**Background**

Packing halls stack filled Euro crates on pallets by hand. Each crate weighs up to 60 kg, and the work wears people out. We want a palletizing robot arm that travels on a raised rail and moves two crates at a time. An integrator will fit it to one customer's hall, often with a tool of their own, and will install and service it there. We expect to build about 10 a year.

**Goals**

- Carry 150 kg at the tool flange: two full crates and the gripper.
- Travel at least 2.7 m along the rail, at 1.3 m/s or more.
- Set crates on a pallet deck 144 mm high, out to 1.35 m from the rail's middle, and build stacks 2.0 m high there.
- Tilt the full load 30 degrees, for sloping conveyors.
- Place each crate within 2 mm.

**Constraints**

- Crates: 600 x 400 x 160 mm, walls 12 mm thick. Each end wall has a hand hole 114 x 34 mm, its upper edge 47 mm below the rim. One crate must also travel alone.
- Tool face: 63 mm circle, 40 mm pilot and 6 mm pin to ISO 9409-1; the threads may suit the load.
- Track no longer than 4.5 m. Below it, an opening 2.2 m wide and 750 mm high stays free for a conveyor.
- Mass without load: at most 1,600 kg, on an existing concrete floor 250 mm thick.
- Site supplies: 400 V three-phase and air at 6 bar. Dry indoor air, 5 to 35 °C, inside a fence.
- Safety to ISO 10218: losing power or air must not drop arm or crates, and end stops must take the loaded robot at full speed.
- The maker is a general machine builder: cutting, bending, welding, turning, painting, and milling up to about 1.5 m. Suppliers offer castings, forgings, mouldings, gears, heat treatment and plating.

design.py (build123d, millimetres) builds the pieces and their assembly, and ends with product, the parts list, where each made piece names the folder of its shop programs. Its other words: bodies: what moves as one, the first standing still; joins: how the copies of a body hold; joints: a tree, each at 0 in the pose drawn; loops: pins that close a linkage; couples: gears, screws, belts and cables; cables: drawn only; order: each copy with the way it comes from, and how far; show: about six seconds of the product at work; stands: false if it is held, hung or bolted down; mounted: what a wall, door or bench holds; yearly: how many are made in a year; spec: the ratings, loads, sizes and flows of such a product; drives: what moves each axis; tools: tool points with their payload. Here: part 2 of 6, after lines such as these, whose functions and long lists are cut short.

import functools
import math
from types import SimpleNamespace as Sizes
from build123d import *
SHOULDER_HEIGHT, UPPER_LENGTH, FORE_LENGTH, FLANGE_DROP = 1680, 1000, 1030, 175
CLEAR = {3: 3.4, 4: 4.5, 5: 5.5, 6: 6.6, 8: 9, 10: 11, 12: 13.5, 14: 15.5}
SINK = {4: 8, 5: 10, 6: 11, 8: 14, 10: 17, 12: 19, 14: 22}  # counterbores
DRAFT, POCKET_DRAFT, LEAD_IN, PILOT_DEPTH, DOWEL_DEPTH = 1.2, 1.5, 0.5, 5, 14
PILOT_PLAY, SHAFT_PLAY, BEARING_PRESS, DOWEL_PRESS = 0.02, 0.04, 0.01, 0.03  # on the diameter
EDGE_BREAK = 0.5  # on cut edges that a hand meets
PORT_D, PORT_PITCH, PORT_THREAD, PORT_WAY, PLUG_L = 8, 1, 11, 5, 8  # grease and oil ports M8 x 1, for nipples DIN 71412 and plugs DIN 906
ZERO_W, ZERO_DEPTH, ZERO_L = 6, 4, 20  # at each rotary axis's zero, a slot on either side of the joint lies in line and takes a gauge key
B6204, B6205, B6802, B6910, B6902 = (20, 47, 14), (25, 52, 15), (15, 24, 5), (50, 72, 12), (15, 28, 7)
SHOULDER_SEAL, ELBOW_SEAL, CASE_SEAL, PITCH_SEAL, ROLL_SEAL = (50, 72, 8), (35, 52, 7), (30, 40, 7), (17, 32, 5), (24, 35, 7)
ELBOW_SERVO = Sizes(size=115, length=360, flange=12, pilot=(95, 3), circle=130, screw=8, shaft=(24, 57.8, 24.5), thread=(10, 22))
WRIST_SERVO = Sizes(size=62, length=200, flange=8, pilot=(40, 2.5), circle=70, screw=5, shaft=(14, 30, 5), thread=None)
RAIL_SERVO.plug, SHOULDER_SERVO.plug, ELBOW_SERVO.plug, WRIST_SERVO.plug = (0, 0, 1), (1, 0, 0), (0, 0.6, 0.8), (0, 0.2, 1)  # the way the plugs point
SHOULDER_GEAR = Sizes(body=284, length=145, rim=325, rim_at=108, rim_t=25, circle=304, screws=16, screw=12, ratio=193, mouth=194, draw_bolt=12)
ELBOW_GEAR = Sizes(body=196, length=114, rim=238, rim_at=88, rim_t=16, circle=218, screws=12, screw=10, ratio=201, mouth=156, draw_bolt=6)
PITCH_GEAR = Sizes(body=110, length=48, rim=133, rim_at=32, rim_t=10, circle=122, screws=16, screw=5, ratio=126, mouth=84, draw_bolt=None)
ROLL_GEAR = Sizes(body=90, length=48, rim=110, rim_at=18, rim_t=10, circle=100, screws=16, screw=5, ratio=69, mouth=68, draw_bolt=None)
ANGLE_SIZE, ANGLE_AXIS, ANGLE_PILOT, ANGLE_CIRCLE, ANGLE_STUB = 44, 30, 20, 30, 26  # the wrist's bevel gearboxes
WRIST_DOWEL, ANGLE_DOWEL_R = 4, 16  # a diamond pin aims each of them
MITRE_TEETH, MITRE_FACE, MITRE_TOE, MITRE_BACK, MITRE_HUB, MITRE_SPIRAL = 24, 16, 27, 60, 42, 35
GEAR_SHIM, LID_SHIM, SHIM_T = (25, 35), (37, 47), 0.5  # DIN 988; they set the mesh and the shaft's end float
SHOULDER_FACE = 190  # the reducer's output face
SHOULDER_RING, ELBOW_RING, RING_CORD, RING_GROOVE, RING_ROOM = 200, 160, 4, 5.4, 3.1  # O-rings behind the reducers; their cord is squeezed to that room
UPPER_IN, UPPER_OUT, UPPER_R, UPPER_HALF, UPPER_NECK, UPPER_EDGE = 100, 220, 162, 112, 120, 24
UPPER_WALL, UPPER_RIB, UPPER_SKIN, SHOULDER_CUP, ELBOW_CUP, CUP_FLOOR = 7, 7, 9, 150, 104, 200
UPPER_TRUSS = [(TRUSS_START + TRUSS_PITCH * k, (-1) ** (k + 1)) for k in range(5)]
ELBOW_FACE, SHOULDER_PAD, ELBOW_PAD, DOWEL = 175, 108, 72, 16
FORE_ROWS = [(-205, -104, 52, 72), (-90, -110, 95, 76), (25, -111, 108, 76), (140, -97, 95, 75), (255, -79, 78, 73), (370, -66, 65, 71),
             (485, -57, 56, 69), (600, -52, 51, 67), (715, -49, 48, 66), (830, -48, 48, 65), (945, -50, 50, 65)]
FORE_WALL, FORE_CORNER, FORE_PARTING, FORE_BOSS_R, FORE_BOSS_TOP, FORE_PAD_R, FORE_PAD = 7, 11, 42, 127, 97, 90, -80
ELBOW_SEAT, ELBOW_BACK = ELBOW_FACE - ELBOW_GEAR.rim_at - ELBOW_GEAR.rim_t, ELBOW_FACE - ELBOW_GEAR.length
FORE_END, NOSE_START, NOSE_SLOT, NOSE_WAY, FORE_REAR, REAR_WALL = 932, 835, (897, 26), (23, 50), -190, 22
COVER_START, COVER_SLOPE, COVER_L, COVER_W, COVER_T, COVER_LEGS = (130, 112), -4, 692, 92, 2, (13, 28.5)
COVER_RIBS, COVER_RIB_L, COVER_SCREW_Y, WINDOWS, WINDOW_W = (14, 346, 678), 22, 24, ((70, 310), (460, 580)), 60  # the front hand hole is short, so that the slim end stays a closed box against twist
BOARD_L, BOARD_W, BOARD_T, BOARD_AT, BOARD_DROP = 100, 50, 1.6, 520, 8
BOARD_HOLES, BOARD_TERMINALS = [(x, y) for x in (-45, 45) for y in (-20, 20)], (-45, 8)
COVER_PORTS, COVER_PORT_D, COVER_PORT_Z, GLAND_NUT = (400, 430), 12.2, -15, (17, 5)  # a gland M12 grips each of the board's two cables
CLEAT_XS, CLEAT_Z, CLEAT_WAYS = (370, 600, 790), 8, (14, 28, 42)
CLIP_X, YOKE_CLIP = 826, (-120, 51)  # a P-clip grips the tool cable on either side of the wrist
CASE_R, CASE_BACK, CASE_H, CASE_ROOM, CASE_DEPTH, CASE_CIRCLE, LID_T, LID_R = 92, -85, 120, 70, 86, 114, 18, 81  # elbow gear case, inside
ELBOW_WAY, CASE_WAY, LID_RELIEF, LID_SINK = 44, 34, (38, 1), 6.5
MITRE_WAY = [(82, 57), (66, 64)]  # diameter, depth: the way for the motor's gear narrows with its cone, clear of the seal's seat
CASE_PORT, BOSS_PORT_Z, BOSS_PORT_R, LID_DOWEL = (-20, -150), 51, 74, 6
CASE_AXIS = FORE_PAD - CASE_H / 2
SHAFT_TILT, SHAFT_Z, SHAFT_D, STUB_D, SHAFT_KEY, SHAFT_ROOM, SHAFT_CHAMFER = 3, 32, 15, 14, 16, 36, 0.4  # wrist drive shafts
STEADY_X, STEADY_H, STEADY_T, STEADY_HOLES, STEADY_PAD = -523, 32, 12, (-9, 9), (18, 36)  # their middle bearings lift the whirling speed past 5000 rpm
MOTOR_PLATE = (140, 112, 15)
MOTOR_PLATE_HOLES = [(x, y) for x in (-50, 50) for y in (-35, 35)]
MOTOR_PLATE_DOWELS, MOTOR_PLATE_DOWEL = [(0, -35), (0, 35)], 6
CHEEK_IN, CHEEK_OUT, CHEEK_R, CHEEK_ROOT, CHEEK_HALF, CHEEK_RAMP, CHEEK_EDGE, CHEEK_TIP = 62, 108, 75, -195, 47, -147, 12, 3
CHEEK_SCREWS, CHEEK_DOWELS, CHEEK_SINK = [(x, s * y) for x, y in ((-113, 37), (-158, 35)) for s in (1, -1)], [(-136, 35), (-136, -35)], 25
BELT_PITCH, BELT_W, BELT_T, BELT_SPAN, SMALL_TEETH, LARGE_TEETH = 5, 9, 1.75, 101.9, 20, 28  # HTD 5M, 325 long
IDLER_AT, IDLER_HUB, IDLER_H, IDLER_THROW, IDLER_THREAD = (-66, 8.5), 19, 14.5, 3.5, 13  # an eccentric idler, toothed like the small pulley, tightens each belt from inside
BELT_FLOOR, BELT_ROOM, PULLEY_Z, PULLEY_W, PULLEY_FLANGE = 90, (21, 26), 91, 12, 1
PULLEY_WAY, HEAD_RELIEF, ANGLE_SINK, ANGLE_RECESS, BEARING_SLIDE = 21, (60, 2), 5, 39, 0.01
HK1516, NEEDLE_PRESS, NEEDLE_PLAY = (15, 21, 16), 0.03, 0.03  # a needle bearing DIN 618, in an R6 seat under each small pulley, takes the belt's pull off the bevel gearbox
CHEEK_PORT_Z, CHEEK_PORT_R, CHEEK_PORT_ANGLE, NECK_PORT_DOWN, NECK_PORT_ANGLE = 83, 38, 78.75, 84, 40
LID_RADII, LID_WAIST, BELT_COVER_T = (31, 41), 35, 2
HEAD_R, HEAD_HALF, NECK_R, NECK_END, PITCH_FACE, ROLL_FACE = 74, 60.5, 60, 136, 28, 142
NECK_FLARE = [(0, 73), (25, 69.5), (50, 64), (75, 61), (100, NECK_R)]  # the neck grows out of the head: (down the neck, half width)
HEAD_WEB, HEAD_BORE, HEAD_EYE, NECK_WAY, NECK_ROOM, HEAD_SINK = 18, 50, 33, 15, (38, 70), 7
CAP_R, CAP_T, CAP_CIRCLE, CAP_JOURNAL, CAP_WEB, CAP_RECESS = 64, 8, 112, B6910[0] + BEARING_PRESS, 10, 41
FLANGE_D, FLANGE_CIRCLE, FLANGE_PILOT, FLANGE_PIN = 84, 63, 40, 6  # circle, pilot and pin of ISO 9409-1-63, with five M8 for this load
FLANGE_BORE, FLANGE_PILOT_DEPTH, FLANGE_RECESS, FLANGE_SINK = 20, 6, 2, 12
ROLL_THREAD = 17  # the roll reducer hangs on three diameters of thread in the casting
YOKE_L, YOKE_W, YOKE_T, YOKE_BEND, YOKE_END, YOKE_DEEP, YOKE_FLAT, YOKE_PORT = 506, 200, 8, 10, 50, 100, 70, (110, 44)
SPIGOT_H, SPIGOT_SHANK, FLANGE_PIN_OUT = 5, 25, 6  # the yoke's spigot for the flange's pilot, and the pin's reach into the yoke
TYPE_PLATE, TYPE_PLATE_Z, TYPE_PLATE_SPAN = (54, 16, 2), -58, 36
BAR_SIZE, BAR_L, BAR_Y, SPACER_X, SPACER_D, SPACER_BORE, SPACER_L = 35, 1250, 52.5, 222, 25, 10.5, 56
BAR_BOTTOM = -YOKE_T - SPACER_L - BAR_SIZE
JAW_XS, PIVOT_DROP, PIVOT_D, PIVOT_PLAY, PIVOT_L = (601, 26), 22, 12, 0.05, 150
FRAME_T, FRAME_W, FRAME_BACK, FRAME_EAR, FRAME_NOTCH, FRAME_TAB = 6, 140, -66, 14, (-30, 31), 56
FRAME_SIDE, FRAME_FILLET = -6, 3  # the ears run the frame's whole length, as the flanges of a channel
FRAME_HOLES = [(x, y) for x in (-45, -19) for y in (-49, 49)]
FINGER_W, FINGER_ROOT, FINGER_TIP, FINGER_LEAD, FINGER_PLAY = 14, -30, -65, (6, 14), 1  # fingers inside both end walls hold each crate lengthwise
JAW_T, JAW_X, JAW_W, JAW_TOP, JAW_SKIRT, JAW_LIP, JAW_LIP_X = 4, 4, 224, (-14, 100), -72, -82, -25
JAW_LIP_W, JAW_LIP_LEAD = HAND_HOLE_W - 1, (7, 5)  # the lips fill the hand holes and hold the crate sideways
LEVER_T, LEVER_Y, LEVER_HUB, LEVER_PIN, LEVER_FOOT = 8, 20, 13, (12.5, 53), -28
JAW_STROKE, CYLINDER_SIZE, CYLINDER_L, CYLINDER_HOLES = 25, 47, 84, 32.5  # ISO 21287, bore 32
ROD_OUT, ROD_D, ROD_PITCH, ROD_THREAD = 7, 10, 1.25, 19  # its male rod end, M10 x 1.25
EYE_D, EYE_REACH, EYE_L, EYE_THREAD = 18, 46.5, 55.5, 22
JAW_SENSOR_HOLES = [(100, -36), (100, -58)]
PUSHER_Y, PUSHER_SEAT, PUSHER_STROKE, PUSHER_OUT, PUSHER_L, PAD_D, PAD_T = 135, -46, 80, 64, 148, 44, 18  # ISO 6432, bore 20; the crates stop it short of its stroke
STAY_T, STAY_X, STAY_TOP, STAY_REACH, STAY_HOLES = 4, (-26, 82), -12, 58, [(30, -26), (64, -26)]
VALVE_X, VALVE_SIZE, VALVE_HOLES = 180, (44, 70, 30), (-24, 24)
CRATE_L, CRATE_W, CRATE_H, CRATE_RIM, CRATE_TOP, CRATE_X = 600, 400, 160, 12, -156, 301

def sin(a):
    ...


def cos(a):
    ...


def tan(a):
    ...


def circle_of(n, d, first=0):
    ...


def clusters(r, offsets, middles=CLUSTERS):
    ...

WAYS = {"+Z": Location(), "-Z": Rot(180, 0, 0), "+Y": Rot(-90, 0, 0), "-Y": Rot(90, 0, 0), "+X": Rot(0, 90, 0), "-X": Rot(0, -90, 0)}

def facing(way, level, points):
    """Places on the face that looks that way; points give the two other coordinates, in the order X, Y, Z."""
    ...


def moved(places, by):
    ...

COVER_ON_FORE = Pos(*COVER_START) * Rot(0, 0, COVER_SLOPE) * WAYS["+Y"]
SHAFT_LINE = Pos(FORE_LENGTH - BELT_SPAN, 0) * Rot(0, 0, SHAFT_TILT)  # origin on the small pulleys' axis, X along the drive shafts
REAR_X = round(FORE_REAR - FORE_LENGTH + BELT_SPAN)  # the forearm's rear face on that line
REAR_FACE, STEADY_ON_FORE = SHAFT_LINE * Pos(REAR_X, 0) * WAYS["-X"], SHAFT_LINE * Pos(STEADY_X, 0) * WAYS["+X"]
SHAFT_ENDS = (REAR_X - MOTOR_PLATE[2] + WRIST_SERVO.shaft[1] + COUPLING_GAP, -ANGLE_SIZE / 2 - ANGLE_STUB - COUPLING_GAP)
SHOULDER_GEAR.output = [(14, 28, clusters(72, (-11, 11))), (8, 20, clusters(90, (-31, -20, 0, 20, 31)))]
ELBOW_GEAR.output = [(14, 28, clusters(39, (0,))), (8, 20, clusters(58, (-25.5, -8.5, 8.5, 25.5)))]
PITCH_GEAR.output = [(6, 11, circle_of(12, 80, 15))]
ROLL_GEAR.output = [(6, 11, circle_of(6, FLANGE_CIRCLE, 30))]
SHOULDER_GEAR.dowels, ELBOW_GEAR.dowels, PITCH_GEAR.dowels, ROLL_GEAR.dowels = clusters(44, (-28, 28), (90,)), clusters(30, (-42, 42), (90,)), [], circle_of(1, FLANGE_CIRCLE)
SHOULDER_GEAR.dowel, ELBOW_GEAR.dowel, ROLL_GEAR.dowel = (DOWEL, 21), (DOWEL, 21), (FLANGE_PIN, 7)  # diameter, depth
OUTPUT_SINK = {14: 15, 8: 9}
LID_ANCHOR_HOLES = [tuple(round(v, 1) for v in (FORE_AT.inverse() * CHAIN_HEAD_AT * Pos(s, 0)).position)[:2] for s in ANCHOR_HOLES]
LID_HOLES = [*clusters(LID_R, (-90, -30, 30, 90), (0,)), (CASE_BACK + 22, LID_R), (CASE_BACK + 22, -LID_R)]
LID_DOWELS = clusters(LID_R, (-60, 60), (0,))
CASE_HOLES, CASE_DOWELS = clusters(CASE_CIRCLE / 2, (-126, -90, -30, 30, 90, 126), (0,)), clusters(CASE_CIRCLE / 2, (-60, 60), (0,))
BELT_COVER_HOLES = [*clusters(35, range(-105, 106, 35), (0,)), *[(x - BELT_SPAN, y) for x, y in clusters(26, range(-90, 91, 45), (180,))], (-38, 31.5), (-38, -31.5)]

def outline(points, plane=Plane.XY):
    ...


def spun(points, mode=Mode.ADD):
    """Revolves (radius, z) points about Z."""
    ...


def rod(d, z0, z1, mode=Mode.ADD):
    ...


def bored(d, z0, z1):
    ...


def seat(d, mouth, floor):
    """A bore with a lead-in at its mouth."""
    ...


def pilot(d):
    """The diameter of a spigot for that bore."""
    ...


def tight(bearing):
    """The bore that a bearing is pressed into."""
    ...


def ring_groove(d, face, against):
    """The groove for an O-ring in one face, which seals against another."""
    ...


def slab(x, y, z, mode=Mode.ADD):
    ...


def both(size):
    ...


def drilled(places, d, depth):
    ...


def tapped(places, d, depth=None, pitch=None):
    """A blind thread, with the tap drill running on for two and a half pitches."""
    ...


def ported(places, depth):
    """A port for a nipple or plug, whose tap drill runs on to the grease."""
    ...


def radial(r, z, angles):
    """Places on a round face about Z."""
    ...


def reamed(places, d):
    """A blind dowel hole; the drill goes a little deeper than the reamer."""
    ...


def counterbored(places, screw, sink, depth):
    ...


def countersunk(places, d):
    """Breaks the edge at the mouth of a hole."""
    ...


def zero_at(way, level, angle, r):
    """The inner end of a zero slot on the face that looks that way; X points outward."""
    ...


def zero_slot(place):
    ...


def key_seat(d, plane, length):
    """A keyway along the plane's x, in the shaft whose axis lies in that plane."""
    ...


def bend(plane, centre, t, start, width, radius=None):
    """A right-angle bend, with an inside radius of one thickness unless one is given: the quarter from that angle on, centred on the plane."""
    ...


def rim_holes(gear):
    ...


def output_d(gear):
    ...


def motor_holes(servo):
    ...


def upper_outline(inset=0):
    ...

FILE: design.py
UPPER_HUBS = [(0, SHOULDER_GEAR, SHOULDER_CUP, SHOULDER_PAD, SHOULDER_FACE), (UPPER_LENGTH, ELBOW_GEAR, ELBOW_CUP, ELBOW_PAD, ELBOW_FACE)]
UPPER_ZEROS = [Pos(x, 0) * zero_at("-Z", UPPER_IN, 90, cup - 4) for x, _, cup, _, _ in UPPER_HUBS]


def upper_outside():
    with BuildPart() as arm:
        extrude(upper_outline(), UPPER_OUT - UPPER_IN, taper=DRAFT)
        fillet(arm.edges().group_by(Axis.Z)[-1], UPPER_EDGE)
    return arm.part


def upper_rooms(stock=0):
    """Bays between zigzag ribs, open on the inner side, and the two cups in which the reducers stand."""
    with BuildPart() as rooms:
        with BuildSketch(Plane.XY.offset(UPPER_IN)) as bays:
            add(Pos(0, 0, -UPPER_IN) * upper_outline(UPPER_WALL + 2))
            for x, _, cup, _, _ in UPPER_HUBS:
                with Locations((x, 0)):
                    Circle(cup + 14, mode=Mode.SUBTRACT)
            for (x0, s0), (x1, s1) in zip(UPPER_TRUSS, UPPER_TRUSS[1:]):
                with Locations(((x0 + x1) / 2, 0)):
                    Rectangle(400, UPPER_RIB, rotation=math.degrees(math.atan2((s1 - s0) * UPPER_HALF, x1 - x0)), mode=Mode.SUBTRACT)
        for bay in bays.sketch.faces().filter_by(lambda f: f.area > 5000):
            rounded = Face(bay.outer_wire().offset_2d(-20).offset_2d(20))
            pocket = extrude(rounded, UPPER_OUT - UPPER_SKIN - UPPER_IN, dir=(0, 0, 1), taper=DRAFT, mode=Mode.PRIVATE)
            add(pocket.fillet(16, pocket.edges().group_by(Axis.Z)[-1]))
        for x, _, cup, pad, face in UPPER_HUBS:
            with Locations((x, 0)):
                add(cup_room(cup, pad, face - stock))
    return rooms.part


def cup_room(r, pad, face):
    with BuildPart() as room:
        with BuildSketch(Plane.XZ) as half:
            Polygon((0, UPPER_IN), (r, UPPER_IN), (r - (CUP_FLOOR - UPPER_IN) * tan(POCKET_DRAFT), CUP_FLOOR), (pad + (CUP_FLOOR - face) * tan(15), CUP_FLOOR), (pad, face), (0, face), align=None)
            fillet(half.vertices().group_by(Axis.Y)[-1], 6)
        revolve(axis=Axis.Z)
    return room.part


def make_upper_arm():
    with BuildPart() as arm:
        add(upper_outside())
        add(upper_rooms(), mode=Mode.SUBTRACT)
        for x, gear, _, _, face in UPPER_HUBS:
            for screw, _, points in gear.output:
                holes = moved(facing("+Z", UPPER_OUT, points), Pos(x, 0))
                counterbored(holes, screw, OUTPUT_SINK[screw], UPPER_OUT - face)
                countersunk(holes, SINK[screw])
            holes = moved(facing("+Z", UPPER_OUT, gear.dowels), Pos(x, 0))
            drilled(holes, DOWEL - DOWEL_PRESS, UPPER_OUT - face)
            countersunk(holes, DOWEL - DOWEL_PRESS)
        for place in UPPER_ZEROS:
            zero_slot(place)
    return arm.part


# ---- Forearm
@functools.cache
def fore_loft(inset):
    """The tapering box section; top and bottom lean in from the parting."""
    with BuildPart() as body:
        for x, low, high, half in FORE_ROWS:
            low, high, half = low + inset, high - inset, half - inset
            near, far = (half - FORE_PARTING) * tan(DRAFT), (half + FORE_PARTING) * tan(DRAFT)
            with BuildSketch(Plane.YZ.offset(x)) as section:
                Polygon((low, FORE_PARTING), (low + far, -half), (high - far, -half), (high, FORE_PARTING), (high - near, half), (low + near, half), align=None)
                fillet(section.vertices().filter_by(lambda v: abs(v.Y - FORE_PARTING) > 1), max(FORE_CORNER - inset, 5))
        loft()
    return body.part


def fore_outside():
    with BuildPart() as body:
        add(fore_loft(0))
        spun([(0, FORE_PARTING - 2), (FORE_BOSS_R, FORE_PARTING - 2), (FORE_BOSS_R - (FORE_BOSS_TOP - FORE_PARTING) * tan(DRAFT), FORE_BOSS_TOP), (0, FORE_BOSS_TOP)])
        spun([(0, FORE_PAD), (FORE_PAD_R, FORE_PAD), (FORE_PAD_R + 4, FORE_PAD + 12), (0, FORE_PAD + 12)])
        for s in COVER_RIBS:
            add(cover_rib(s))
    return body.part


def cover_rib(s, stock=(0, 0)):
    """A rib across the top that carries the cover."""
    with BuildPart() as rib:
        for z, less, more in ((FORE_PARTING, 0, stock[0]), (-FORE_PARTING, 2 * FORE_PARTING * tan(DRAFT), stock[1])):
            with BuildSketch(Plane.XY.offset(z)):
                with Locations(Pos(*COVER_START) * Rot(0, 0, COVER_SLOPE) * Pos(s, more - COVER_T)):
                    Rectangle(COVER_RIB_L - 2 * less, 34 + more, align=(Align.CENTER, Align.MAX))
        loft(ruled=True)
    return rib.part


REAR_WINDOW = (2 * SHAFT_Z + 36, 40)


@functools.cache
def fore_room(stock=0):
    with BuildPart() as room:
        add(fore_loft(FORE_WALL))
        with Locations(SHAFT_LINE):
            slab((REAR_X - 100, REAR_X + REAR_WALL), both(400), both(200), Mode.SUBTRACT)
        with Locations(STEADY_ON_FORE):  # the steady's pad
            slab(both(STEADY_PAD[1]), (-60, stock - STEADY_H / 2), both(STEADY_PAD[0]), Mode.SUBTRACT)
        slab((NOSE_START + 25, FORE_LENGTH), both(200), both(200), Mode.SUBTRACT)
        bored(2 * FORE_BOSS_R - 6, FORE_PARTING - 0.5, FORE_BOSS_TOP)
        bored(2 * FORE_PAD_R - 30, FORE_PAD + 26, FORE_PAD)
        with Locations(SHAFT_LINE * Pos(-FORE_LENGTH + BELT_SPAN, 0, SHAFT_Z) * WAYS["+X"]):  # the pitch shaft and its hub pass under the elbow's boss
            rod(SHAFT_ROOM, *both(2 * FORE_BOSS_R + 10))
        with BuildSketch(Plane.YZ.offset(NOSE_START)):  # the way through the nose
            RectangleRounded(2 * NOSE_WAY[0], 2 * NOSE_WAY[1], 8)
        extrude(amount=FORE_END - NOSE_START + 10)
        with BuildSketch(Plane(REAR_FACE).offset(10)):
            RectangleRounded(*REAR_WINDOW, 15)
        extrude(amount=-REAR_WALL - 15)
        with BuildSketch(Plane(COVER_ON_FORE).offset(-4)):  # hand holes under the cover
            for s0, s1 in WINDOWS:
                with Locations(((s0 + s1) / 2, 0)):
                    RectangleRounded(s1 - s0, WINDOW_W, 15)
        extrude(amount=-48)
    return room.part


def on_fore(points):
    return [(FORE_LENGTH + x, y) for x, y in points]


COVER_HOLES = [(s, y) for s in COVER_RIBS for y in (-COVER_SCREW_Y, COVER_SCREW_Y)]
COVER_SCREWS = moved(facing("+Z", -COVER_T, COVER_HOLES), COVER_ON_FORE)
REAR_SCREWS = moved(facing("+Z", 0, MOTOR_PLATE_HOLES), REAR_FACE)
REAR_DOWELS = moved(facing("+Z", 0, MOTOR_PLATE_DOWELS), REAR_FACE)
STEADY_SCREWS = facing("+Y", STEADY_H / 2, [(x, 0) for x in STEADY_HOLES])
STEADY_TAPS = moved(STEADY_SCREWS, STEADY_ON_FORE * Pos(0, -STEADY_H))


@functools.cache
def under_seat(x):
    """A screw's place on the curved underside."""
    point, normal = min(fore_loft(0).find_intersection_points(Axis((x, 0, CLEAT_Z), (0, 1, 0))), key=lambda hit: hit[0].Y)
    return Plane(point, Vector(1, 0, 0) - normal * normal.X, normal).location


def cleat_seats():
    return [under_seat(x) for x in CLEAT_XS]


def nose_slot():
    with BuildSketch() as slot:  # the bevel gearboxes lie here
        with Locations((NOSE_SLOT[0], 0)):
            RectangleRounded(FORE_END - NOSE_SLOT[0] + 12, 2 * NOSE_SLOT[1], 10, align=(Align.MIN, Align.CENTER))
    return slot.sketch


ELBOW_FLOOR, CHEEK_SEAT = ELBOW_BACK - 1, FORE_LENGTH + CHEEK_ROOT - 0.5
BOSS_PORTS, BOSS_WAYS = radial(FORE_BOSS_R, BOSS_PORT_Z, (-90, 90)), facing("+Z", ELBOW_FLOOR, [(0, -BOSS_PORT_R), (0, BOSS_PORT_R)])
BOSS_PORT_DEPTH = FORE_BOSS_R - BOSS_PORT_R + PORT_WAY
FORE_ZERO = zero_at("+Z", FORE_BOSS_TOP, 180, ELBOW_GEAR.rim / 2 - 3)  # the elbow's zero: the links square


def make_forearm():  # A356-T6, solution treated and aged before it is milled; listed by its alloy alone
    with BuildPart() as arm:
        add(fore_outside())
        add(fore_room(), mode=Mode.SUBTRACT)
        with Locations(SHAFT_LINE):
            slab((REAR_X - 100, REAR_X), both(400), both(200), Mode.SUBTRACT)
        slab((FORE_END, FORE_LENGTH), both(200), both(200), Mode.SUBTRACT)
        extrude(nose_slot(), 80, both=True, mode=Mode.SUBTRACT)
        for way, s in (("+Z", 1), ("-Z", -1)):  # seats of the cheeks
            slab((CHEEK_SEAT, FORE_LENGTH), both(200), (s * CHEEK_IN, s * 80), Mode.SUBTRACT)
            tapped(facing(way, s * CHEEK_IN, on_fore(CHEEK_SCREWS)), 10)
            reamed(facing(way, s * CHEEK_IN, on_fore(CHEEK_DOWELS)), 10 - DOWEL_PRESS)
        bored(ELBOW_GEAR.rim + 2, FORE_BOSS_TOP, ELBOW_SEAT)
        seat(ELBOW_GEAR.body, ELBOW_SEAT, ELBOW_FLOOR)
        seat(ELBOW_SEAL[1], ELBOW_FLOOR, ELBOW_FLOOR - ELBOW_SEAL[2])
        ring_groove(ELBOW_RING, ELBOW_FLOOR, ELBOW_BACK)
        bored(ELBOW_WAY, FORE_BOSS_TOP, FORE_PAD)
        tapped(facing("+Z", ELBOW_SEAT, rim_holes(ELBOW_GEAR)), 10)
        tapped(facing("-Z", FORE_PAD, CASE_HOLES), 8)
        reamed(facing("-Z", FORE_PAD, CASE_DOWELS), 10 - DOWEL_PRESS)
        drilled(REAR_SCREWS, 8, REAR_WALL)
        drilled(REAR_DOWELS, MOTOR_PLATE_DOWEL - DOWEL_PRESS, DOWEL_DEPTH)
        ported(BOSS_PORTS, BOSS_PORT_DEPTH)
        drilled(BOSS_WAYS, PORT_WAY, ELBOW_FLOOR - BOSS_PORT_Z)
        tapped(COVER_SCREWS + STEADY_TAPS, 5)
        drilled([*cleat_seats(), under_seat(CLIP_X)], 5, FORE_WALL + 0.5)
        zero_slot(FORE_ZERO)
    return arm.part


def cover_leg():
    """The lower edge of the cover's legs follows the forearm."""
    return (0, -COVER_LEGS[0]), (COVER_L / 2, -COVER_LEGS[1]), (COVER_L, -COVER_LEGS[0])


def forearm_cover_blank():
    """The cover as it is cut and bent."""
    t, half = COVER_T, COVER_W / 2
    with BuildPart() as cover:
        slab((0, COVER_L), both(COVER_W - 4 * t), (-t, 0))
        for s in (1, -1):
            bend(Plane.YZ.offset(COVER_L / 2), (s * (half - 2 * t), -2 * t), t, 45 - 45 * s, COVER_L)
            with BuildSketch(Plane.XZ.offset(-s * (half - t / 2))):
                with BuildLine():
                    ThreePointArc(*cover_leg())
                    Polyline(cover_leg()[0], (0, -2 * t), (COVER_L, -2 * t), cover_leg()[2])
                make_face()
            extrude(amount=t / 2, both=True)
        drilled(facing("+Z", 0, COVER_HOLES), CLEAR[5], t)
        drilled(facing("+Z", 0, [(BOARD_AT + x, y) for x, y in BOARD_HOLES]), CLEAR[3], t)
        drilled(facing("+Y", half, [(s, COVER_PORT_Z) for s in COVER_PORTS]), COVER_PORT_D, t)
    return cover.part


def make_forearm_cover():
    with BuildPart() as cover:
        add(forearm_cover_blank())
        lower = cover.edges().filter_by(GeomType.CIRCLE).filter_by(lambda e: e.length > COVER_L)
        chamfer(lower + cover.faces().filter_by(Axis.X).edges(), EDGE_BREAK)
    return cover.part


def make_tool_board():
    with BuildPart() as board:
        with BuildSketch():
            Rectangle(BOARD_L, BOARD_W)
            with Locations(*BOARD_HOLES):
                Circle(1.6, mode=Mode.SUBTRACT)
        extrude(amount=BOARD_T)
    return board.part


def u_shape(r, back, corner, z):
    with BuildSketch(Plane.XY.offset(z)) as sketch:
        with BuildLine():
            Polyline((0, r), (back, r), (back, -r), (0, -r))
            ThreePointArc((0, -r), (r, 0), (0, r))
        make_face()
        fillet(sketch.vertices().group_by(Axis.X)[0], corner)
    return sketch.sketch


CASE_LID = FORE_PAD - CASE_H
CASE_FLOOR = CASE_LID + CASE_DEPTH
ELBOW_MOTOR_SEAT = Pos(CASE_BACK, 0, CASE_AXIS) * WAYS["-X"]
ELBOW_MOTOR_SCREWS = moved(facing("+Z", 0, motor_holes(ELBOW_SERVO)), ELBOW_MOTOR_SEAT)
CASE_PORTS = facing("-Y", -CASE_R, [CASE_PORT]) + facing("+Y", CASE_R, [CASE_PORT])  # drain and filler
CASE_SEAL_SEAT = FORE_PAD - B6205[2] - 2 - CASE_SEAL[2]


def case_outline(z):
    return u_shape(CASE_R, CASE_BACK, 6, z)


def case_room():
    return u_shape(CASE_ROOM, CASE_BACK + 24, 16, CASE_LID)


def make_elbow_gear_case():
    with BuildPart() as case:
        extrude(case_outline(CASE_LID), CASE_H)
        extrude(case_room(), CASE_DEPTH, mode=Mode.SUBTRACT)
        seat(tight(B6205), FORE_PAD, FORE_PAD - B6205[2])
        seat(CASE_SEAL[1], FORE_PAD - B6205[2], CASE_SEAL_SEAT)
        bored(CASE_WAY, FORE_PAD, CASE_FLOOR)
        drilled(facing("-Z", CASE_FLOOR, CASE_HOLES), CLEAR[8], CASE_H - CASE_DEPTH)
        reamed(facing("+Z", FORE_PAD, CASE_DOWELS), 10)
        tapped(facing("-Z", CASE_LID, LID_HOLES), 6)
        reamed(facing("-Z", CASE_LID, LID_DOWELS), LID_DOWEL - DOWEL_PRESS)
        ported(CASE_PORTS, CASE_R - CASE_ROOM)
        with Locations(ELBOW_MOTOR_SEAT):
            seat(ELBOW_SERVO.pilot[0], 0, -PILOT_DEPTH)
            for d, depth in MITRE_WAY:
                bored(d, 0, -depth)
        tapped(ELBOW_MOTOR_SCREWS, 8)
    return case.part


LID_SEAT = CASE_LID - B6204[2] - SHIM_T


def make_elbow_lid():
    with BuildPart() as lid:
        extrude(case_outline(CASE_LID - LID_T), LID_T)
        seat(tight(B6204), CASE_LID, LID_SEAT)
        bored(LID_RELIEF[0], CASE_LID, LID_SEAT - LID_RELIEF[1])
        drilled(facing("+Z", CASE_LID, LID_DOWELS), LID_DOWEL, LID_T)
        counterbored(facing("-Z", CASE_LID - LID_T, LID_HOLES), 6, LID_SINK, LID_T)
        drilled(facing("-Z", CASE_LID - LID_T, LID_ANCHOR_HOLES), 8, LID_T)
    return lid.part


# Elbow input shaft, from the lid to the reducer: (diameter, up to Z)
ELBOW_SHAFT = [(0, CASE_LID - B6204[2]), (B6204[0] + BEARING_PRESS, CASE_LID), (24, CASE_AXIS - MITRE_TOE + SHIM_T), (CASE_SEAL[0], FORE_PAD - B6205[2]), (B6205[0] + BEARING_PRESS, FORE_PAD), (23, 25), (19, 55)]
ELBOW_KEYS = [(24, CASE_AXIS - (MITRE_TOE + MITRE_BACK) / 2, 25), (19, 40, 20)]  # (shaft, middle, length)
DRAW_BOLT_SEAT, DRAW_BOLT_THREAD = facing("+Z", ELBOW_SHAFT[-1][1], [(0, 0)]), 18


def stepped(steps):
    """A shaft's (radius, z) outline, chamfered where it steps up from either end."""
    points, c = [(0, steps[0][1])], LEAD_IN
    for k in range(1, len(steps)):
        r, z0, z1 = steps[k][0] / 2, steps[k - 1][1], steps[k][1]
        points += [(r - c, z0), (r, z0 + c)] if k == 1 or steps[k - 1][0] < 2 * r else [(r, z0)]
        points += [(r, z1 - c), (r - c, z1)] if k == len(steps) - 1 or steps[k + 1][0] < 2 * r else [(r, z1)]
    return [p for p, before in zip(points, [None] + points) if p != before] + [(0, steps[-1][1])]

def make_elbow_shaft():
    with BuildPart() as shaft:
        spun(stepped(ELBOW_SHAFT))
        for d, z, length in ELBOW_KEYS:
            key_seat(d, Plane((0, 0, z), (0, 0, 1), (1, 0, 0)), length)
        tapped(DRAW_BOLT_SEAT, ELBOW_GEAR.draw_bolt, DRAW_BOLT_THREAD)
    return shaft.part


WRIST_MOTOR_HOLES = [(z + x, y) for z in (-SHAFT_Z, SHAFT_Z) for x, y in motor_holes(WRIST_SERVO)]


def motor_plate_outline():
    with BuildSketch() as sketch:
        RectangleRounded(*MOTOR_PLATE[:2], 12)
    return sketch.sketch


def make_motor_plate():
    with BuildPart() as plate:
        extrude(motor_plate_outline(), MOTOR_PLATE[2])
        with Locations((-SHAFT_Z, 0), (SHAFT_Z, 0)):
            seat(WRIST_SERVO.pilot[0], MOTOR_PLATE[2], 0)
        drilled(facing("+Z", MOTOR_PLATE[2], WRIST_MOTOR_HOLES), 5, MOTOR_PLATE[2])
        drilled(facing("+Z", MOTOR_PLATE[2], MOTOR_PLATE_DOWELS), MOTOR_PLATE_DOWEL, MOTOR_PLATE[2])
        counterbored(facing("+Z", MOTOR_PLATE[2], MOTOR_PLATE_HOLES), 8, OUTPUT_SINK[8], MOTOR_PLATE[2])
    return plate.part


SHAFT_LENGTH = SHAFT_ENDS[1] - SHAFT_ENDS[0]
SHAFT_KEYS = (SHAFT_KEY / 2 + 3, SHAFT_LENGTH - SHAFT_KEY / 2 - 3)


def make_drive_shaft():
    with BuildPart() as shaft:
        with BuildSketch(Plane.YZ):
            Circle((SHAFT_D - SHAFT_PLAY) / 2)
        extrude(amount=SHAFT_LENGTH)
        chamfer(shaft.edges().filter_by(GeomType.CIRCLE), SHAFT_CHAMFER)
        for x in SHAFT_KEYS:
            key_seat(SHAFT_D, Plane.XY.shift_origin((x, 0, 0)), SHAFT_KEY)
    return shaft.part


def steady_outline():
    with BuildSketch() as sketch:
        SlotCenterToCenter(2 * SHAFT_Z, STEADY_H)
    return sketch.sketch


def make_shaft_steady():
    front = STEADY_T / 2
    with BuildPart() as steady:
        extrude(steady_outline(), front, both=True)
        with Locations((-SHAFT_Z, 0), (SHAFT_Z, 0)):
            seat(tight(B6802), front, front - B6802[2])
            bored(PULLEY_WAY, *both(STEADY_T))
        drilled(STEADY_SCREWS, CLEAR[5], STEADY_H)
    return steady.part


# ---- Wrist
IDLER_SCREW = (IDLER_AT[0] + IDLER_THROW, IDLER_AT[1])


def belt_shape(small, large):
    """Two circles a belt's span apart, joined by their tangents."""
    lean = math.degrees(math.asin((large - small) / BELT_SPAN))
    a, b = (-BELT_SPAN - small * sin(lean), small * cos(lean)), (-large * sin(lean), large * cos(lean))
    with BuildSketch() as sketch:
        with BuildLine():
            Line(a, b)
            ThreePointArc(b, (large, 0), (b[0], -b[1]))
            Line((b[0], -b[1]), (a[0], -a[1]))
            ThreePointArc((a[0], -a[1]), (-BELT_SPAN - small, 0), a)
        make_face()
    return sketch.sketch


def belt_runs(radii, idler=IDLER_AT):
    """The straight runs round circles on the small pulley, the idler and the large pulley."""
    wheels, runs = list(zip((Vector(-BELT_SPAN, 0), Vector(idler), Vector(0, 0)), radii)), []
    for (a, ra), (b, rb) in zip(wheels, wheels[1:] + wheels[:1]):
        side = (b - a).normalized().rotate(Axis.Z, math.degrees(math.acos((ra - rb) / (b - a).length)))
        runs.append((a + side * ra, b + side * rb))
    return runs


def belt_loop(runs):
    with BuildSketch() as loop:
        with BuildLine():
            for (a, b), (c, _) in zip(runs, runs[1:] + runs[:1]):
                Line(a, b)
                TangentArc(b, c, tangent=b - a)
        make_face()
    return loop.sketch


def belt_room():
    """It leaves the idler its whole swing."""
    small, large = BELT_ROOM
    return Pos(0, 0, BELT_FLOOR) * belt_loop(belt_runs((small, small, large), IDLER_SCREW))


def cheek_outline(z):
    reach = math.hypot(CHEEK_ROOT, CHEEK_HALF)
    angle = math.degrees(math.atan2(CHEEK_HALF, CHEEK_ROOT) - math.acos(CHEEK_R / reach))
    x, y = CHEEK_R * cos(angle), CHEEK_R * sin(angle)
    with BuildSketch(Plane.XY.offset(z)) as sketch:
        with BuildLine():
            Polyline((x, y), (CHEEK_ROOT, CHEEK_HALF), (CHEEK_ROOT, -CHEEK_HALF), (x, -y))
            ThreePointArc((x, -y), (CHEEK_R, 0), (x, y))
        make_face()
    return sketch.sketch


def angle_holes(turn=0):
    return circle_of(4, ANGLE_CIRCLE, 45 + turn)


def angle_dowel(turn=0):
    return circle_of(1, 2 * ANGLE_DOWEL_R, turn)


# Each large pulley's shaft is held lengthwise by its own gearbox. Its bearing in the cheek floats in a plain bore, 1.5 clear of the seal and 1 of the pulley
PULLEY_BORE, PULLEY_BEARING = B6902[1] + BEARING_SLIDE, BELT_FLOOR - B6902[2]
NEEDLE_BORE, NEEDLE_TOP = HK1516[1] - NEEDLE_PRESS, BELT_FLOOR - ANGLE_SINK
NEEDLE_FLOOR = NEEDLE_TOP - HK1516[2] - 0.5  # the cup is pressed in flush, and must not touch the floor


def cheek(tilt):
    """What both cheeks share; tilt is how the bevel gearbox is turned."""
    with BuildPart() as side:
        extrude(cheek_outline(CHEEK_IN), CHEEK_OUT - CHEEK_IN)
        fillet(side.edges().group_by(Axis.Z)[-1].filter_by(lambda e: e.center().X > CHEEK_ROOT + 1), CHEEK_EDGE)
        extrude(outline([(CHEEK_ROOT, CHEEK_IN + CHEEK_TIP), (CHEEK_RAMP, CHEEK_OUT), (CHEEK_ROOT, CHEEK_OUT)], Plane.XZ), CHEEK_R, both=True, mode=Mode.SUBTRACT)
        extrude(belt_room(), CHEEK_OUT - BELT_FLOOR, dir=(0, 0, 1), mode=Mode.SUBTRACT)
        seat(PULLEY_BORE, BELT_FLOOR, CHEEK_IN)
        tapped(facing("+Z", BELT_FLOOR, [IDLER_SCREW]), 5, IDLER_THREAD)
        drilled(facing("-Z", CHEEK_IN, [(-BELT_SPAN, 0)]), ANGLE_PILOT, BELT_FLOOR - CHEEK_IN)
        reamed(moved(facing("-Z", CHEEK_IN, angle_dowel(tilt)), Pos(-BELT_SPAN, 0)), WRIST_DOWEL - DOWEL_PRESS)
        with Locations((-BELT_SPAN, 0)):
            bored(ANGLE_RECESS, BELT_FLOOR, NEEDLE_TOP)  # room for the heads of the gearbox's screws
            seat(NEEDLE_BORE, NEEDLE_TOP, NEEDLE_FLOOR)
            drilled(facing("+Z", BELT_FLOOR, angle_holes(tilt)), CLEAR[4], BELT_FLOOR - CHEEK_IN)
        counterbored(facing("+Z", CHEEK_OUT, CHEEK_SCREWS), 10, CHEEK_SINK, CHEEK_OUT - CHEEK_IN)
        drilled(facing("+Z", CHEEK_OUT, CHEEK_DOWELS[:1]), 10, CHEEK_OUT - CHEEK_IN)
        drilled(facing("+Z", CHEEK_OUT, CHEEK_DOWELS[1:]), 10 - DOWEL_PRESS, CHEEK_OUT - CHEEK_IN)  # the diamond pin is pressed in here
        tapped(facing("+Z", CHEEK_OUT, BELT_COVER_HOLES), 3)
    return side.part


PITCH_SEAT = PITCH_FACE + PITCH_GEAR.rim_at + PITCH_GEAR.rim_t
PITCH_BACK = PITCH_FACE + PITCH_GEAR.length
PITCH_FLOOR = PITCH_BACK + 0.5
CHEEK_PORTS, CHEEK_PORT_DEPTH = radial(CHEEK_R, CHEEK_PORT_Z, both(2 * CHEEK_PORT_ANGLE)), CHEEK_R - CHEEK_PORT_R + PORT_WAY
CHEEK_WAYS = facing("-Z", PITCH_FLOOR, clusters(CHEEK_PORT_R, both(2 * CHEEK_PORT_ANGLE), (0,)))
CHEEK_ZERO, HEAD_ZERO = [zero_at(*face, PITCH_GEAR.rim / 2 - 3) for face in (("-Z", CHEEK_IN, -90), ("+Z", HEAD_HALF, 180))]  # the pitch's zero: the neck in line with the forearm


def make_pitch_cheek():
    with BuildPart() as side:
        add(cheek(SHAFT_TILT))
        bored(PITCH_GEAR.rim + 1, CHEEK_IN, PITCH_SEAT)
        seat(PITCH_GEAR.body, PITCH_SEAT, PITCH_FLOOR)
        seat(PITCH_SEAL[1], PITCH_FLOOR, PITCH_FLOOR + PITCH_SEAL[2])  # the shaft seal keeps the grease from the belt; the reducer goes in with sealant
        tapped(facing("-Z", PITCH_SEAT, rim_holes(PITCH_GEAR)), 5)
        ported(CHEEK_PORTS, CHEEK_PORT_DEPTH)
        drilled(CHEEK_WAYS, PORT_WAY, CHEEK_PORT_Z - PITCH_FLOOR)
        zero_slot(CHEEK_ZERO)
    return side.part


def make_roll_cheek():
    with BuildPart() as side:
        add(cheek(-SHAFT_TILT))
        seat(tight(B6910), CHEEK_IN, CHEEK_IN + B6910[2])
        bored(HEAD_RELIEF[0], CHEEK_IN, CHEEK_IN + B6910[2] + HEAD_RELIEF[1])
    return side.part


def make_belt_cover():
    with BuildPart() as cover:
        with BuildSketch() as shape:
            add(belt_shape(LID_RADII[0], LID_WAIST + 2))
            Circle(LID_RADII[1])
            fillet(shape.vertices().filter_by(lambda v: -40 < v.X < 0), 25)
            with Locations(*BELT_COVER_HOLES):
                Circle(CLEAR[3] / 2, mode=Mode.SUBTRACT)
        extrude(amount=BELT_COVER_T)
    return cover.part


NECK = WAYS["-Y"]  # Z down the neck
ROLL_SEAT = ROLL_FACE - ROLL_GEAR.rim_at - ROLL_GEAR.rim_t
ROLL_FLOOR, CAP_HOLES = ROLL_FACE - ROLL_GEAR.length - 1, circle_of(6, CAP_CIRCLE)
CAP_DOWEL_ANGLE = 30
CAP_DOWEL, HEAD_DOWEL = [circle_of(1, CAP_CIRCLE + 2, s * CAP_DOWEL_ANGLE) for s in (1, -1)]  # one diamond pin, as cap and head see it
NECK_PORTS = moved(radial(NECK_R + 0.3, NECK_PORT_DOWN, (-90 - NECK_PORT_ANGLE, NECK_PORT_ANGLE - 90)), NECK)
ROLL_DOWELS = circle_of(1, ROLL_GEAR.circle)  # the seat centres the reducer, and one diamond pin clocks it
NECK_ZERO = NECK * zero_at("+Z", NECK_END, 180, ROLL_GEAR.rim / 2 - 3.5)  # the roll's zero: the bars in the arm's plane


def head_outside(stock=0):
    with BuildPart() as head:
        rod(2 * HEAD_R, -HEAD_HALF - stock, HEAD_HALF + stock)
        with Locations(NECK):
            rod(2 * NECK_R, 0, NECK_END + stock)
        for down, half in NECK_FLARE:
            with BuildSketch(Plane(NECK).offset(down)):
                Ellipse(half - 0.1, NECK_R - 0.1)
        loft()
    return head.part


def make_wrist_head():
    with BuildPart() as head:
        add(head_outside())
        bored(PITCH_GEAR.rim + 2, HEAD_HALF, HEAD_HALF - HEAD_SINK)  # room for the reducer's screw heads
        bored(PITCH_GEAR.body + 2, HEAD_HALF, PITCH_FACE + 2)
        seat(output_d(PITCH_GEAR), PITCH_FACE + 2, PITCH_FACE)
        bored(2 * HEAD_EYE, PITCH_FACE, HEAD_WEB)
        seat(2 * HEAD_BORE, CAP_T - HEAD_HALF, HEAD_WEB)
        bored(2 * CAP_R + 1, -HEAD_HALF, CAP_T - HEAD_HALF)
        drilled(facing("-Z", HEAD_WEB, PITCH_GEAR.output[0][2]), CLEAR[6], PITCH_FACE - HEAD_WEB)
        tapped(facing("-Z", CAP_T - HEAD_HALF, CAP_HOLES), 5)
        reamed(facing("-Z", CAP_T - HEAD_HALF, HEAD_DOWEL), WRIST_DOWEL - DOWEL_PRESS)
        with Locations(NECK):
            bored(ROLL_GEAR.rim + 1, NECK_END, ROLL_SEAT)
            seat(ROLL_GEAR.body, ROLL_SEAT, ROLL_FLOOR)
            bored(2 * NECK_ROOM[0], ROLL_SEAT, NECK_ROOM[1])
            seat(ROLL_SEAL[1], NECK_ROOM[1], NECK_ROOM[1] - ROLL_SEAL[2])
            bored(2 * NECK_WAY, ROLL_SEAT, 0)
        tapped(moved(facing("+Z", ROLL_SEAT, rim_holes(ROLL_GEAR)), NECK), 5, ROLL_THREAD)
        drilled(moved(facing("+Z", ROLL_SEAT, ROLL_DOWELS), NECK), WRIST_DOWEL - DOWEL_PRESS, DOWEL_DEPTH)
        ported(NECK_PORTS, NECK_R - NECK_ROOM[0] + 2)
        zero_slot(HEAD_ZERO)
        zero_slot(NECK_ZERO)
    return head.part


def cap_profile():
    """The head cap's outside as (radius, z), from the gearbox's face to the journal's end."""
    rim, spigot, c = HEAD_HALF - CAP_T, pilot(2 * HEAD_BORE) / 2, LEAD_IN
    return [(28, ANGLE_AXIS), (28, rim - 5), (spigot - c, rim - 5), (spigot, rim - 5 + c), (spigot, rim), (CAP_R, rim), (CAP_R, HEAD_HALF),
            (27, HEAD_HALF), (27, CHEEK_IN - 0.5), (CAP_JOURNAL / 2, CHEEK_IN - 0.5), (CAP_JOURNAL / 2, CHEEK_IN + B6910[2] - c), (CAP_JOURNAL / 2 - c, CHEEK_IN + B6910[2])]


def make_head_cap():
    with BuildPart() as cap:
        spun([(0, ANGLE_AXIS), *cap_profile(), (0, CHEEK_IN + B6910[2])])
        bored(CAP_RECESS, CHEEK_IN + B6910[2], ANGLE_AXIS + CAP_WEB)
        bored(ANGLE_PILOT, ANGLE_AXIS, CHEEK_IN)
        drilled(facing("+Z", ANGLE_AXIS + CAP_WEB, angle_holes()), CLEAR[4], CAP_WEB)
        drilled(facing("+Z", ANGLE_AXIS + CAP_WEB, angle_dowel(-90)), WRIST_DOWEL - DOWEL_PRESS, CAP_WEB)
        drilled(facing("+Z", HEAD_HALF, CAP_DOWEL), WRIST_DOWEL, CAP_T)
        counterbored(facing("+Z", HEAD_HALF, CAP_HOLES), 5, 5, CAP_T)
    return cap.part


FLANGE_T = FLANGE_DROP - ROLL_FACE
TOOL_PIN, *TOOL_HOLES = circle_of(6, FLANGE_CIRCLE)
FLANGE_ZERO = zero_at("+Z", FLANGE_T, 180, FLANGE_D / 2 - ZERO_W)


def make_tool_flange():
    with BuildPart() as flange:
        rod(FLANGE_D, 0, FLANGE_T + FLANGE_RECESS)
        chamfer(flange.edges().filter_by(GeomType.CIRCLE), LEAD_IN)
        bored(output_d(ROLL_GEAR), FLANGE_T, FLANGE_T + FLANGE_RECESS)
        seat(FLANGE_PILOT, 0, FLANGE_PILOT_DEPTH)
        bored(FLANGE_BORE, 0, FLANGE_T)
        counterbored(facing("-Z", 0, ROLL_GEAR.output[0][2]), 6, FLANGE_SINK, FLANGE_T)
        tapped(facing("-Z", 0, TOOL_HOLES), 8)
        drilled(facing("-Z", 0, [TOOL_PIN]), FLANGE_PIN - DOWEL_PRESS, FLANGE_T)  # one pin clocks reducer, flange and yoke
        zero_slot(FLANGE_ZERO)
    return flange.part


# ---- Gripper
SPACERS = [(x, y) for x in (-SPACER_X, SPACER_X) for y in (-BAR_Y, BAR_Y)]
VALVE_SCREWS = [(x, y) for x in (-VALVE_X, VALVE_X) for y in VALVE_HOLES]
TYPE_PLATE_TAPS = facing("-Y", -YOKE_W / 2, [(x, TYPE_PLATE_Z) for x in both(TYPE_PLATE_SPAN)])


def yoke_side():
    top = -YOKE_T - YOKE_BEND
    return [(-YOKE_L / 2, top), (-YOKE_L / 2, -YOKE_END), (-YOKE_FLAT / 2, -YOKE_DEEP), (YOKE_FLAT / 2, -YOKE_DEEP), (YOKE_L / 2, -YOKE_END), (YOKE_L / 2, top)]


def yoke_blank():
    """The channel as it is cut and bent."""
    t, half, corner = YOKE_T, YOKE_W / 2, YOKE_T + YOKE_BEND
    with BuildPart() as blank:
        slab(both(YOKE_L), both(YOKE_W - 2 * corner), (-t, 0))
        for s in (1, -1):
            bend(Plane.YZ, (s * (half - corner), -corner), t, 45 - 45 * s, YOKE_L, YOKE_BEND)
            extrude(outline(yoke_side(), Plane.XZ.offset(-s * (half - t / 2))), t / 2, both=True)
        drilled(facing("+Z", 0, TOOL_HOLES), CLEAR[8], t)
        drilled(facing("+Z", 0, SPACERS), CLEAR[10], t)
        drilled(facing("+Z", 0, [(-YOKE_PORT[0], 0), (YOKE_PORT[0], 0)]), YOKE_PORT[1], t)  # hoses pass here
    return blank.part


def make_yoke():
    t = YOKE_T
    with BuildPart() as yoke:
        add(yoke_blank())
        lower = yoke.faces().filter_by(Axis.Y).edges().filter_by(lambda e: e.center().Z < -YOKE_END)
        chamfer(lower + yoke.faces().filter_by(Axis.X).edges(), EDGE_BREAK)
        for s, way in ((1, "+Y"), (-1, "-Y")):
            drilled(facing(way, s * YOKE_W / 2, [(-s * x, z) for x, z in STAY_HOLES]), 6, t)
        drilled(facing("+Z", 0, [TOOL_PIN]), FLANGE_PIN, t)
        bored(SPIGOT_SHANK, 0, -t)
        drilled(TYPE_PLATE_TAPS, 4, t)
        drilled(facing("+Z", 0, VALVE_SCREWS), CLEAR[5], t)
        drilled(facing("+Z", 0, [YOKE_CLIP]), 5, t)
    return yoke.part


def spigot_profile():
    """The tool spigot's outside as (radius, z), from the shank's end up."""
    shank, r, c = (SPIGOT_SHANK + DOWEL_PRESS) / 2, pilot(FLANGE_PILOT) / 2, LEAD_IN
    return [(shank - c, -YOKE_T), (shank, c - YOKE_T), (shank, 0), (r, 0), (r, SPIGOT_H - c), (r - c, SPIGOT_H)]


def make_tool_spigot():
    with BuildPart() as spigot:
        spun([(0, -YOKE_T), *spigot_profile(), (0, SPIGOT_H)])
    return spigot.part


def make_type_plate():
    with BuildPart() as plate:
        with BuildSketch():
            RectangleRounded(*TYPE_PLATE[:2], 3)
            with GridLocations(TYPE_PLATE_SPAN, 1, 2, 1):
                Circle(CLEAR[4] / 2, mode=Mode.SUBTRACT)
        extrude(amount=TYPE_PLATE[2])
    return plate.part


JAWS = [turn * Pos(x, 0, BAR_BOTTOM - PIVOT_DROP) for turn in (Location(), Rot(0, 0, 180)) for x in JAW_XS]  # end, middle, end, middle
JAW_FRAMES = [jaw * Rot(0, 0, 180 * (k % 2)) for k, jaw in enumerate(JAWS)]  # the middle cylinders lie the other way round
BAR_TAPS = [(p.position.X, p.position.Y - BAR_Y) for frame in JAW_FRAMES for p in moved(facing("+Z", 0, FRAME_HOLES), frame) if p.position.Y > 0]


def make_bar():
    with BuildPart() as bar:
        slab(both(BAR_L), both(BAR_SIZE), (0, BAR_SIZE))
        chamfer(bar.faces().filter_by(Axis.X).edges(), EDGE_BREAK)
        drilled(facing("-Z", 0, [(-SPACER_X, 0), (SPACER_X, 0)]), CLEAR[10], BAR_SIZE)
        tapped(facing("-Z", 0, BAR_TAPS), 6)
    return bar.part


def make_spacer():
    with BuildPart() as spacer:
        rod(SPACER_D, 0, SPACER_L)
        chamfer(spacer.edges().filter_by(GeomType.CIRCLE), LEAD_IN)
        bored(SPACER_BORE, 0, SPACER_L)
    return spacer.part


CYLINDER_SCREWS = [(y, LEVER_PIN[1] + z) for y in both(CYLINDER_HOLES) for z in both(CYLINDER_HOLES)]
FRAME_TOP = LEVER_PIN[1] + CYLINDER_SIZE / 2 + 1


def frame_side(edge):
    """A flange with its ear and finger, as (x, z); the crate's wall stops at that edge, and the finger's tip leads it in."""
    back, rear, top = edge - FINGER_W, FRAME_BACK + 2 * FRAME_T, PIVOT_DROP - 2 * FRAME_T
    with BuildSketch() as side:
        Circle(FRAME_EAR)
        with Locations((0, top)):
            Rectangle(2 * FRAME_EAR, FRAME_EAR, align=(Align.CENTER, Align.MIN), mode=Mode.SUBTRACT)
        Polygon((FRAME_EAR, 0), (FRAME_EAR, top), (rear, top), (rear, FRAME_SIDE), (0, FRAME_SIDE), align=None)
        Polygon((back, 0), (back, FINGER_TIP), (edge - FINGER_LEAD[0], FINGER_TIP), (edge, FINGER_TIP + FINGER_LEAD[1]), (edge, FINGER_ROOT), (max(edge, 0), 0), align=None)
        fillet(side.vertices().filter_by(lambda v: v.X > rear + 1 and FINGER_ROOT - 1 < v.Y < FRAME_SIDE + 0.1 and (v.Y > FINGER_ROOT + 1 or edge < 0)), FRAME_FILLET)
    return side.sketch


def jaw_frame(edge):
    t, top, half, rear = FRAME_T, PIVOT_DROP, FRAME_W / 2, FRAME_BACK + 2 * FRAME_T
    with BuildPart() as frame:
        with BuildSketch(Plane.XY.offset(top - t)):
            with Locations((rear, 0)):
                Rectangle(FRAME_EAR - rear, FRAME_W - 4 * t, align=(Align.MIN, Align.CENTER))
            with Locations((FRAME_NOTCH[0], 0)):  # the levers swing here
                RectangleRounded(FRAME_W, 2 * FRAME_NOTCH[1], t, align=(Align.MIN, Align.CENTER), mode=Mode.SUBTRACT)
        extrude(amount=t)
        for s in (1, -1):
            bend(Plane.YZ.offset((rear + FRAME_EAR) / 2), (s * (half - 2 * t), top - 2 * t), t, 45 - 45 * s, FRAME_EAR - rear)
            extrude(Plane.XZ.offset(-s * (half - t / 2)) * frame_side(edge), t / 2, both=True)
        bend(Plane.XZ, (rear, top + t), t, 180, FRAME_TAB)  # tab for the cylinder
        slab((FRAME_BACK, FRAME_BACK + t), both(FRAME_TAB), (top + t, FRAME_TOP))
        drilled(facing("+Y", half, [(0, 0)]), PIVOT_D, FRAME_W)
        drilled(facing("+Z", top, FRAME_HOLES), CLEAR[6], t)
        drilled(facing("-X", FRAME_BACK, CYLINDER_SCREWS), CLEAR[6], t)
        drilled(facing("-X", FRAME_BACK, [(0, LEVER_PIN[1])]), 20, t)
    return frame.part


def make_jaw_frame():
    return jaw_frame(CRATE_X + CRATE_L / 2 - CRATE_RIM - FINGER_PLAY - JAW_XS[0])


def make_middle_frame():
    return jaw_frame(JAW_XS[1] - (CRATE_X - CRATE_L / 2 + CRATE_RIM + FINGER_PLAY))


def jaw_outline():
    """The jaw's plate down to its bend, as (y, z)."""
    half = [(JAW_TOP[1] / 2, JAW_TOP[0]), (JAW_W / 2 - 10, JAW_TOP[0] - 6), (JAW_W / 2, JAW_TOP[0] - 16), (JAW_W / 2, JAW_SKIRT), (JAW_LIP_W / 2, JAW_SKIRT), (JAW_LIP_W / 2, JAW_LIP + JAW_T)]
    return [(-y, z) for y, z in half] + half[::-1]


def make_jaw():
    t = JAW_T
    with BuildPart() as jaw:
        extrude(outline(jaw_outline(), Plane.YZ.offset(JAW_X)), t, dir=(1, 0, 0))
        bend(Plane.XZ, (JAW_X - t, JAW_LIP + t), t, 270, JAW_LIP_W)
        half = [(JAW_X - t, JAW_LIP_W / 2), (JAW_LIP_X + JAW_LIP_LEAD[0], JAW_LIP_W / 2), (JAW_LIP_X, JAW_LIP_W / 2 - JAW_LIP_LEAD[1])]
        extrude(outline(half + [(x, -y) for x, y in half[::-1]], Plane.XY.offset(JAW_LIP - t)), t, dir=(0, 0, 1))  # the lip enters the crate's hand hole
        drilled(facing("+X", JAW_X + t, JAW_SENSOR_HOLES), 4, t)
    return jaw.part


LEVER_LEAN, LEVER_REACH = math.degrees(math.atan2(*LEVER_PIN)), math.hypot(*LEVER_PIN)


def make_jaw_lever():
    with BuildPart() as lever:
        with BuildSketch():
            Circle(LEVER_HUB)
            with Locations(Rot(0, 0, 90 - LEVER_LEAN) * Pos(LEVER_REACH / 2, 0)):
                SlotCenterToCenter(LEVER_REACH, 24)
            with Locations((JAW_X, 0)):
                Rectangle(JAW_X + LEVER_HUB - 2, -LEVER_FOOT, align=Align.MAX)
            Circle(PIVOT_D / 2, mode=Mode.SUBTRACT)
            with Locations(Rot(0, 0, 90 - LEVER_LEAN) * Pos(LEVER_REACH - 1, 0)):
                SlotCenterToCenter(4, 8.3, mode=Mode.SUBTRACT)
        extrude(amount=LEVER_T)
    return lever.part


PIVOT_GROOVE, PIVOT_CLIP = (11.5, 1.1), FRAME_W / 2 + 0.1  # DIN 471, 12 x 1


def make_pivot_pin():
    with BuildPart() as pin:
        rod(PIVOT_D - PIVOT_PLAY, *both(PIVOT_L))
        chamfer(pin.edges().filter_by(GeomType.CIRCLE), LEAD_IN)
        for s in (1, -1):
            z0, z1 = s * PIVOT_CLIP, s * (PIVOT_CLIP + PIVOT_GROOVE[1])
            spun([(PIVOT_GROOVE[0] / 2, z0), (PIVOT_D, z0), (PIVOT_D, z1), (PIVOT_GROOVE[0] / 2, z1)], Mode.SUBTRACT)
    return pin.part


BUSH_D, BUSH_BORE, BUSH_L = 18, 12.2, FRAME_W / 2 - FRAME_T - LEVER_Y - LEVER_T - 0.5


def make_pivot_sleeve():
    with BuildPart() as sleeve:
        rod(BUSH_D, 0, BUSH_L)
        chamfer(sleeve.edges().filter_by(GeomType.CIRCLE), LEAD_IN)
        bored(BUSH_BORE, 0, BUSH_L)
    return sleeve.part


def make_rod_eye():
    with BuildPart() as eye:
        rod(EYE_D, 0, EYE_L)
        chamfer(eye.edges().filter_by(GeomType.CIRCLE), LEAD_IN)
        tapped(facing("-Z", 0, [(0, 0)]), ROD_D, EYE_THREAD, ROD_PITCH)
        drilled(facing("+Y", EYE_D / 2, [(0, EYE_REACH)]), 8, EYE_D)
    return eye.part


def make_pusher_stay():
    t, x0 = STAY_T, STAY_X[0]
    with BuildPart() as stay:
        slab(STAY_X, (-t, 0), (STAY_TOP, PUSHER_SEAT + t))
        bend(Plane.YZ, (-2 * t, PUSHER_SEAT + t), t, 270, -2 * x0)
        slab((x0, -x0), (-2 * t, -STAY_REACH), (PUSHER_SEAT - t, PUSHER_SEAT))
        drilled(facing("+Y", 0, STAY_HOLES), CLEAR[6], t)
        drilled(facing("+Z", PUSHER_SEAT, [(0, YOKE_W / 2 - PUSHER_Y)]), 22.4, t)
    return stay.part


PAD_PROFILE = [(PAD_D / 2, 0), (PAD_D / 2, 6), (9, 8), (9, PAD_T)]


def make_pusher_pad():
    with BuildPart() as pad:
        spun([(0, 0), *PAD_PROFILE, (0, PAD_T)])
        drilled(facing("+Z", PAD_T, [(0, 0)]), 8, PAD_T)
    return pad.part
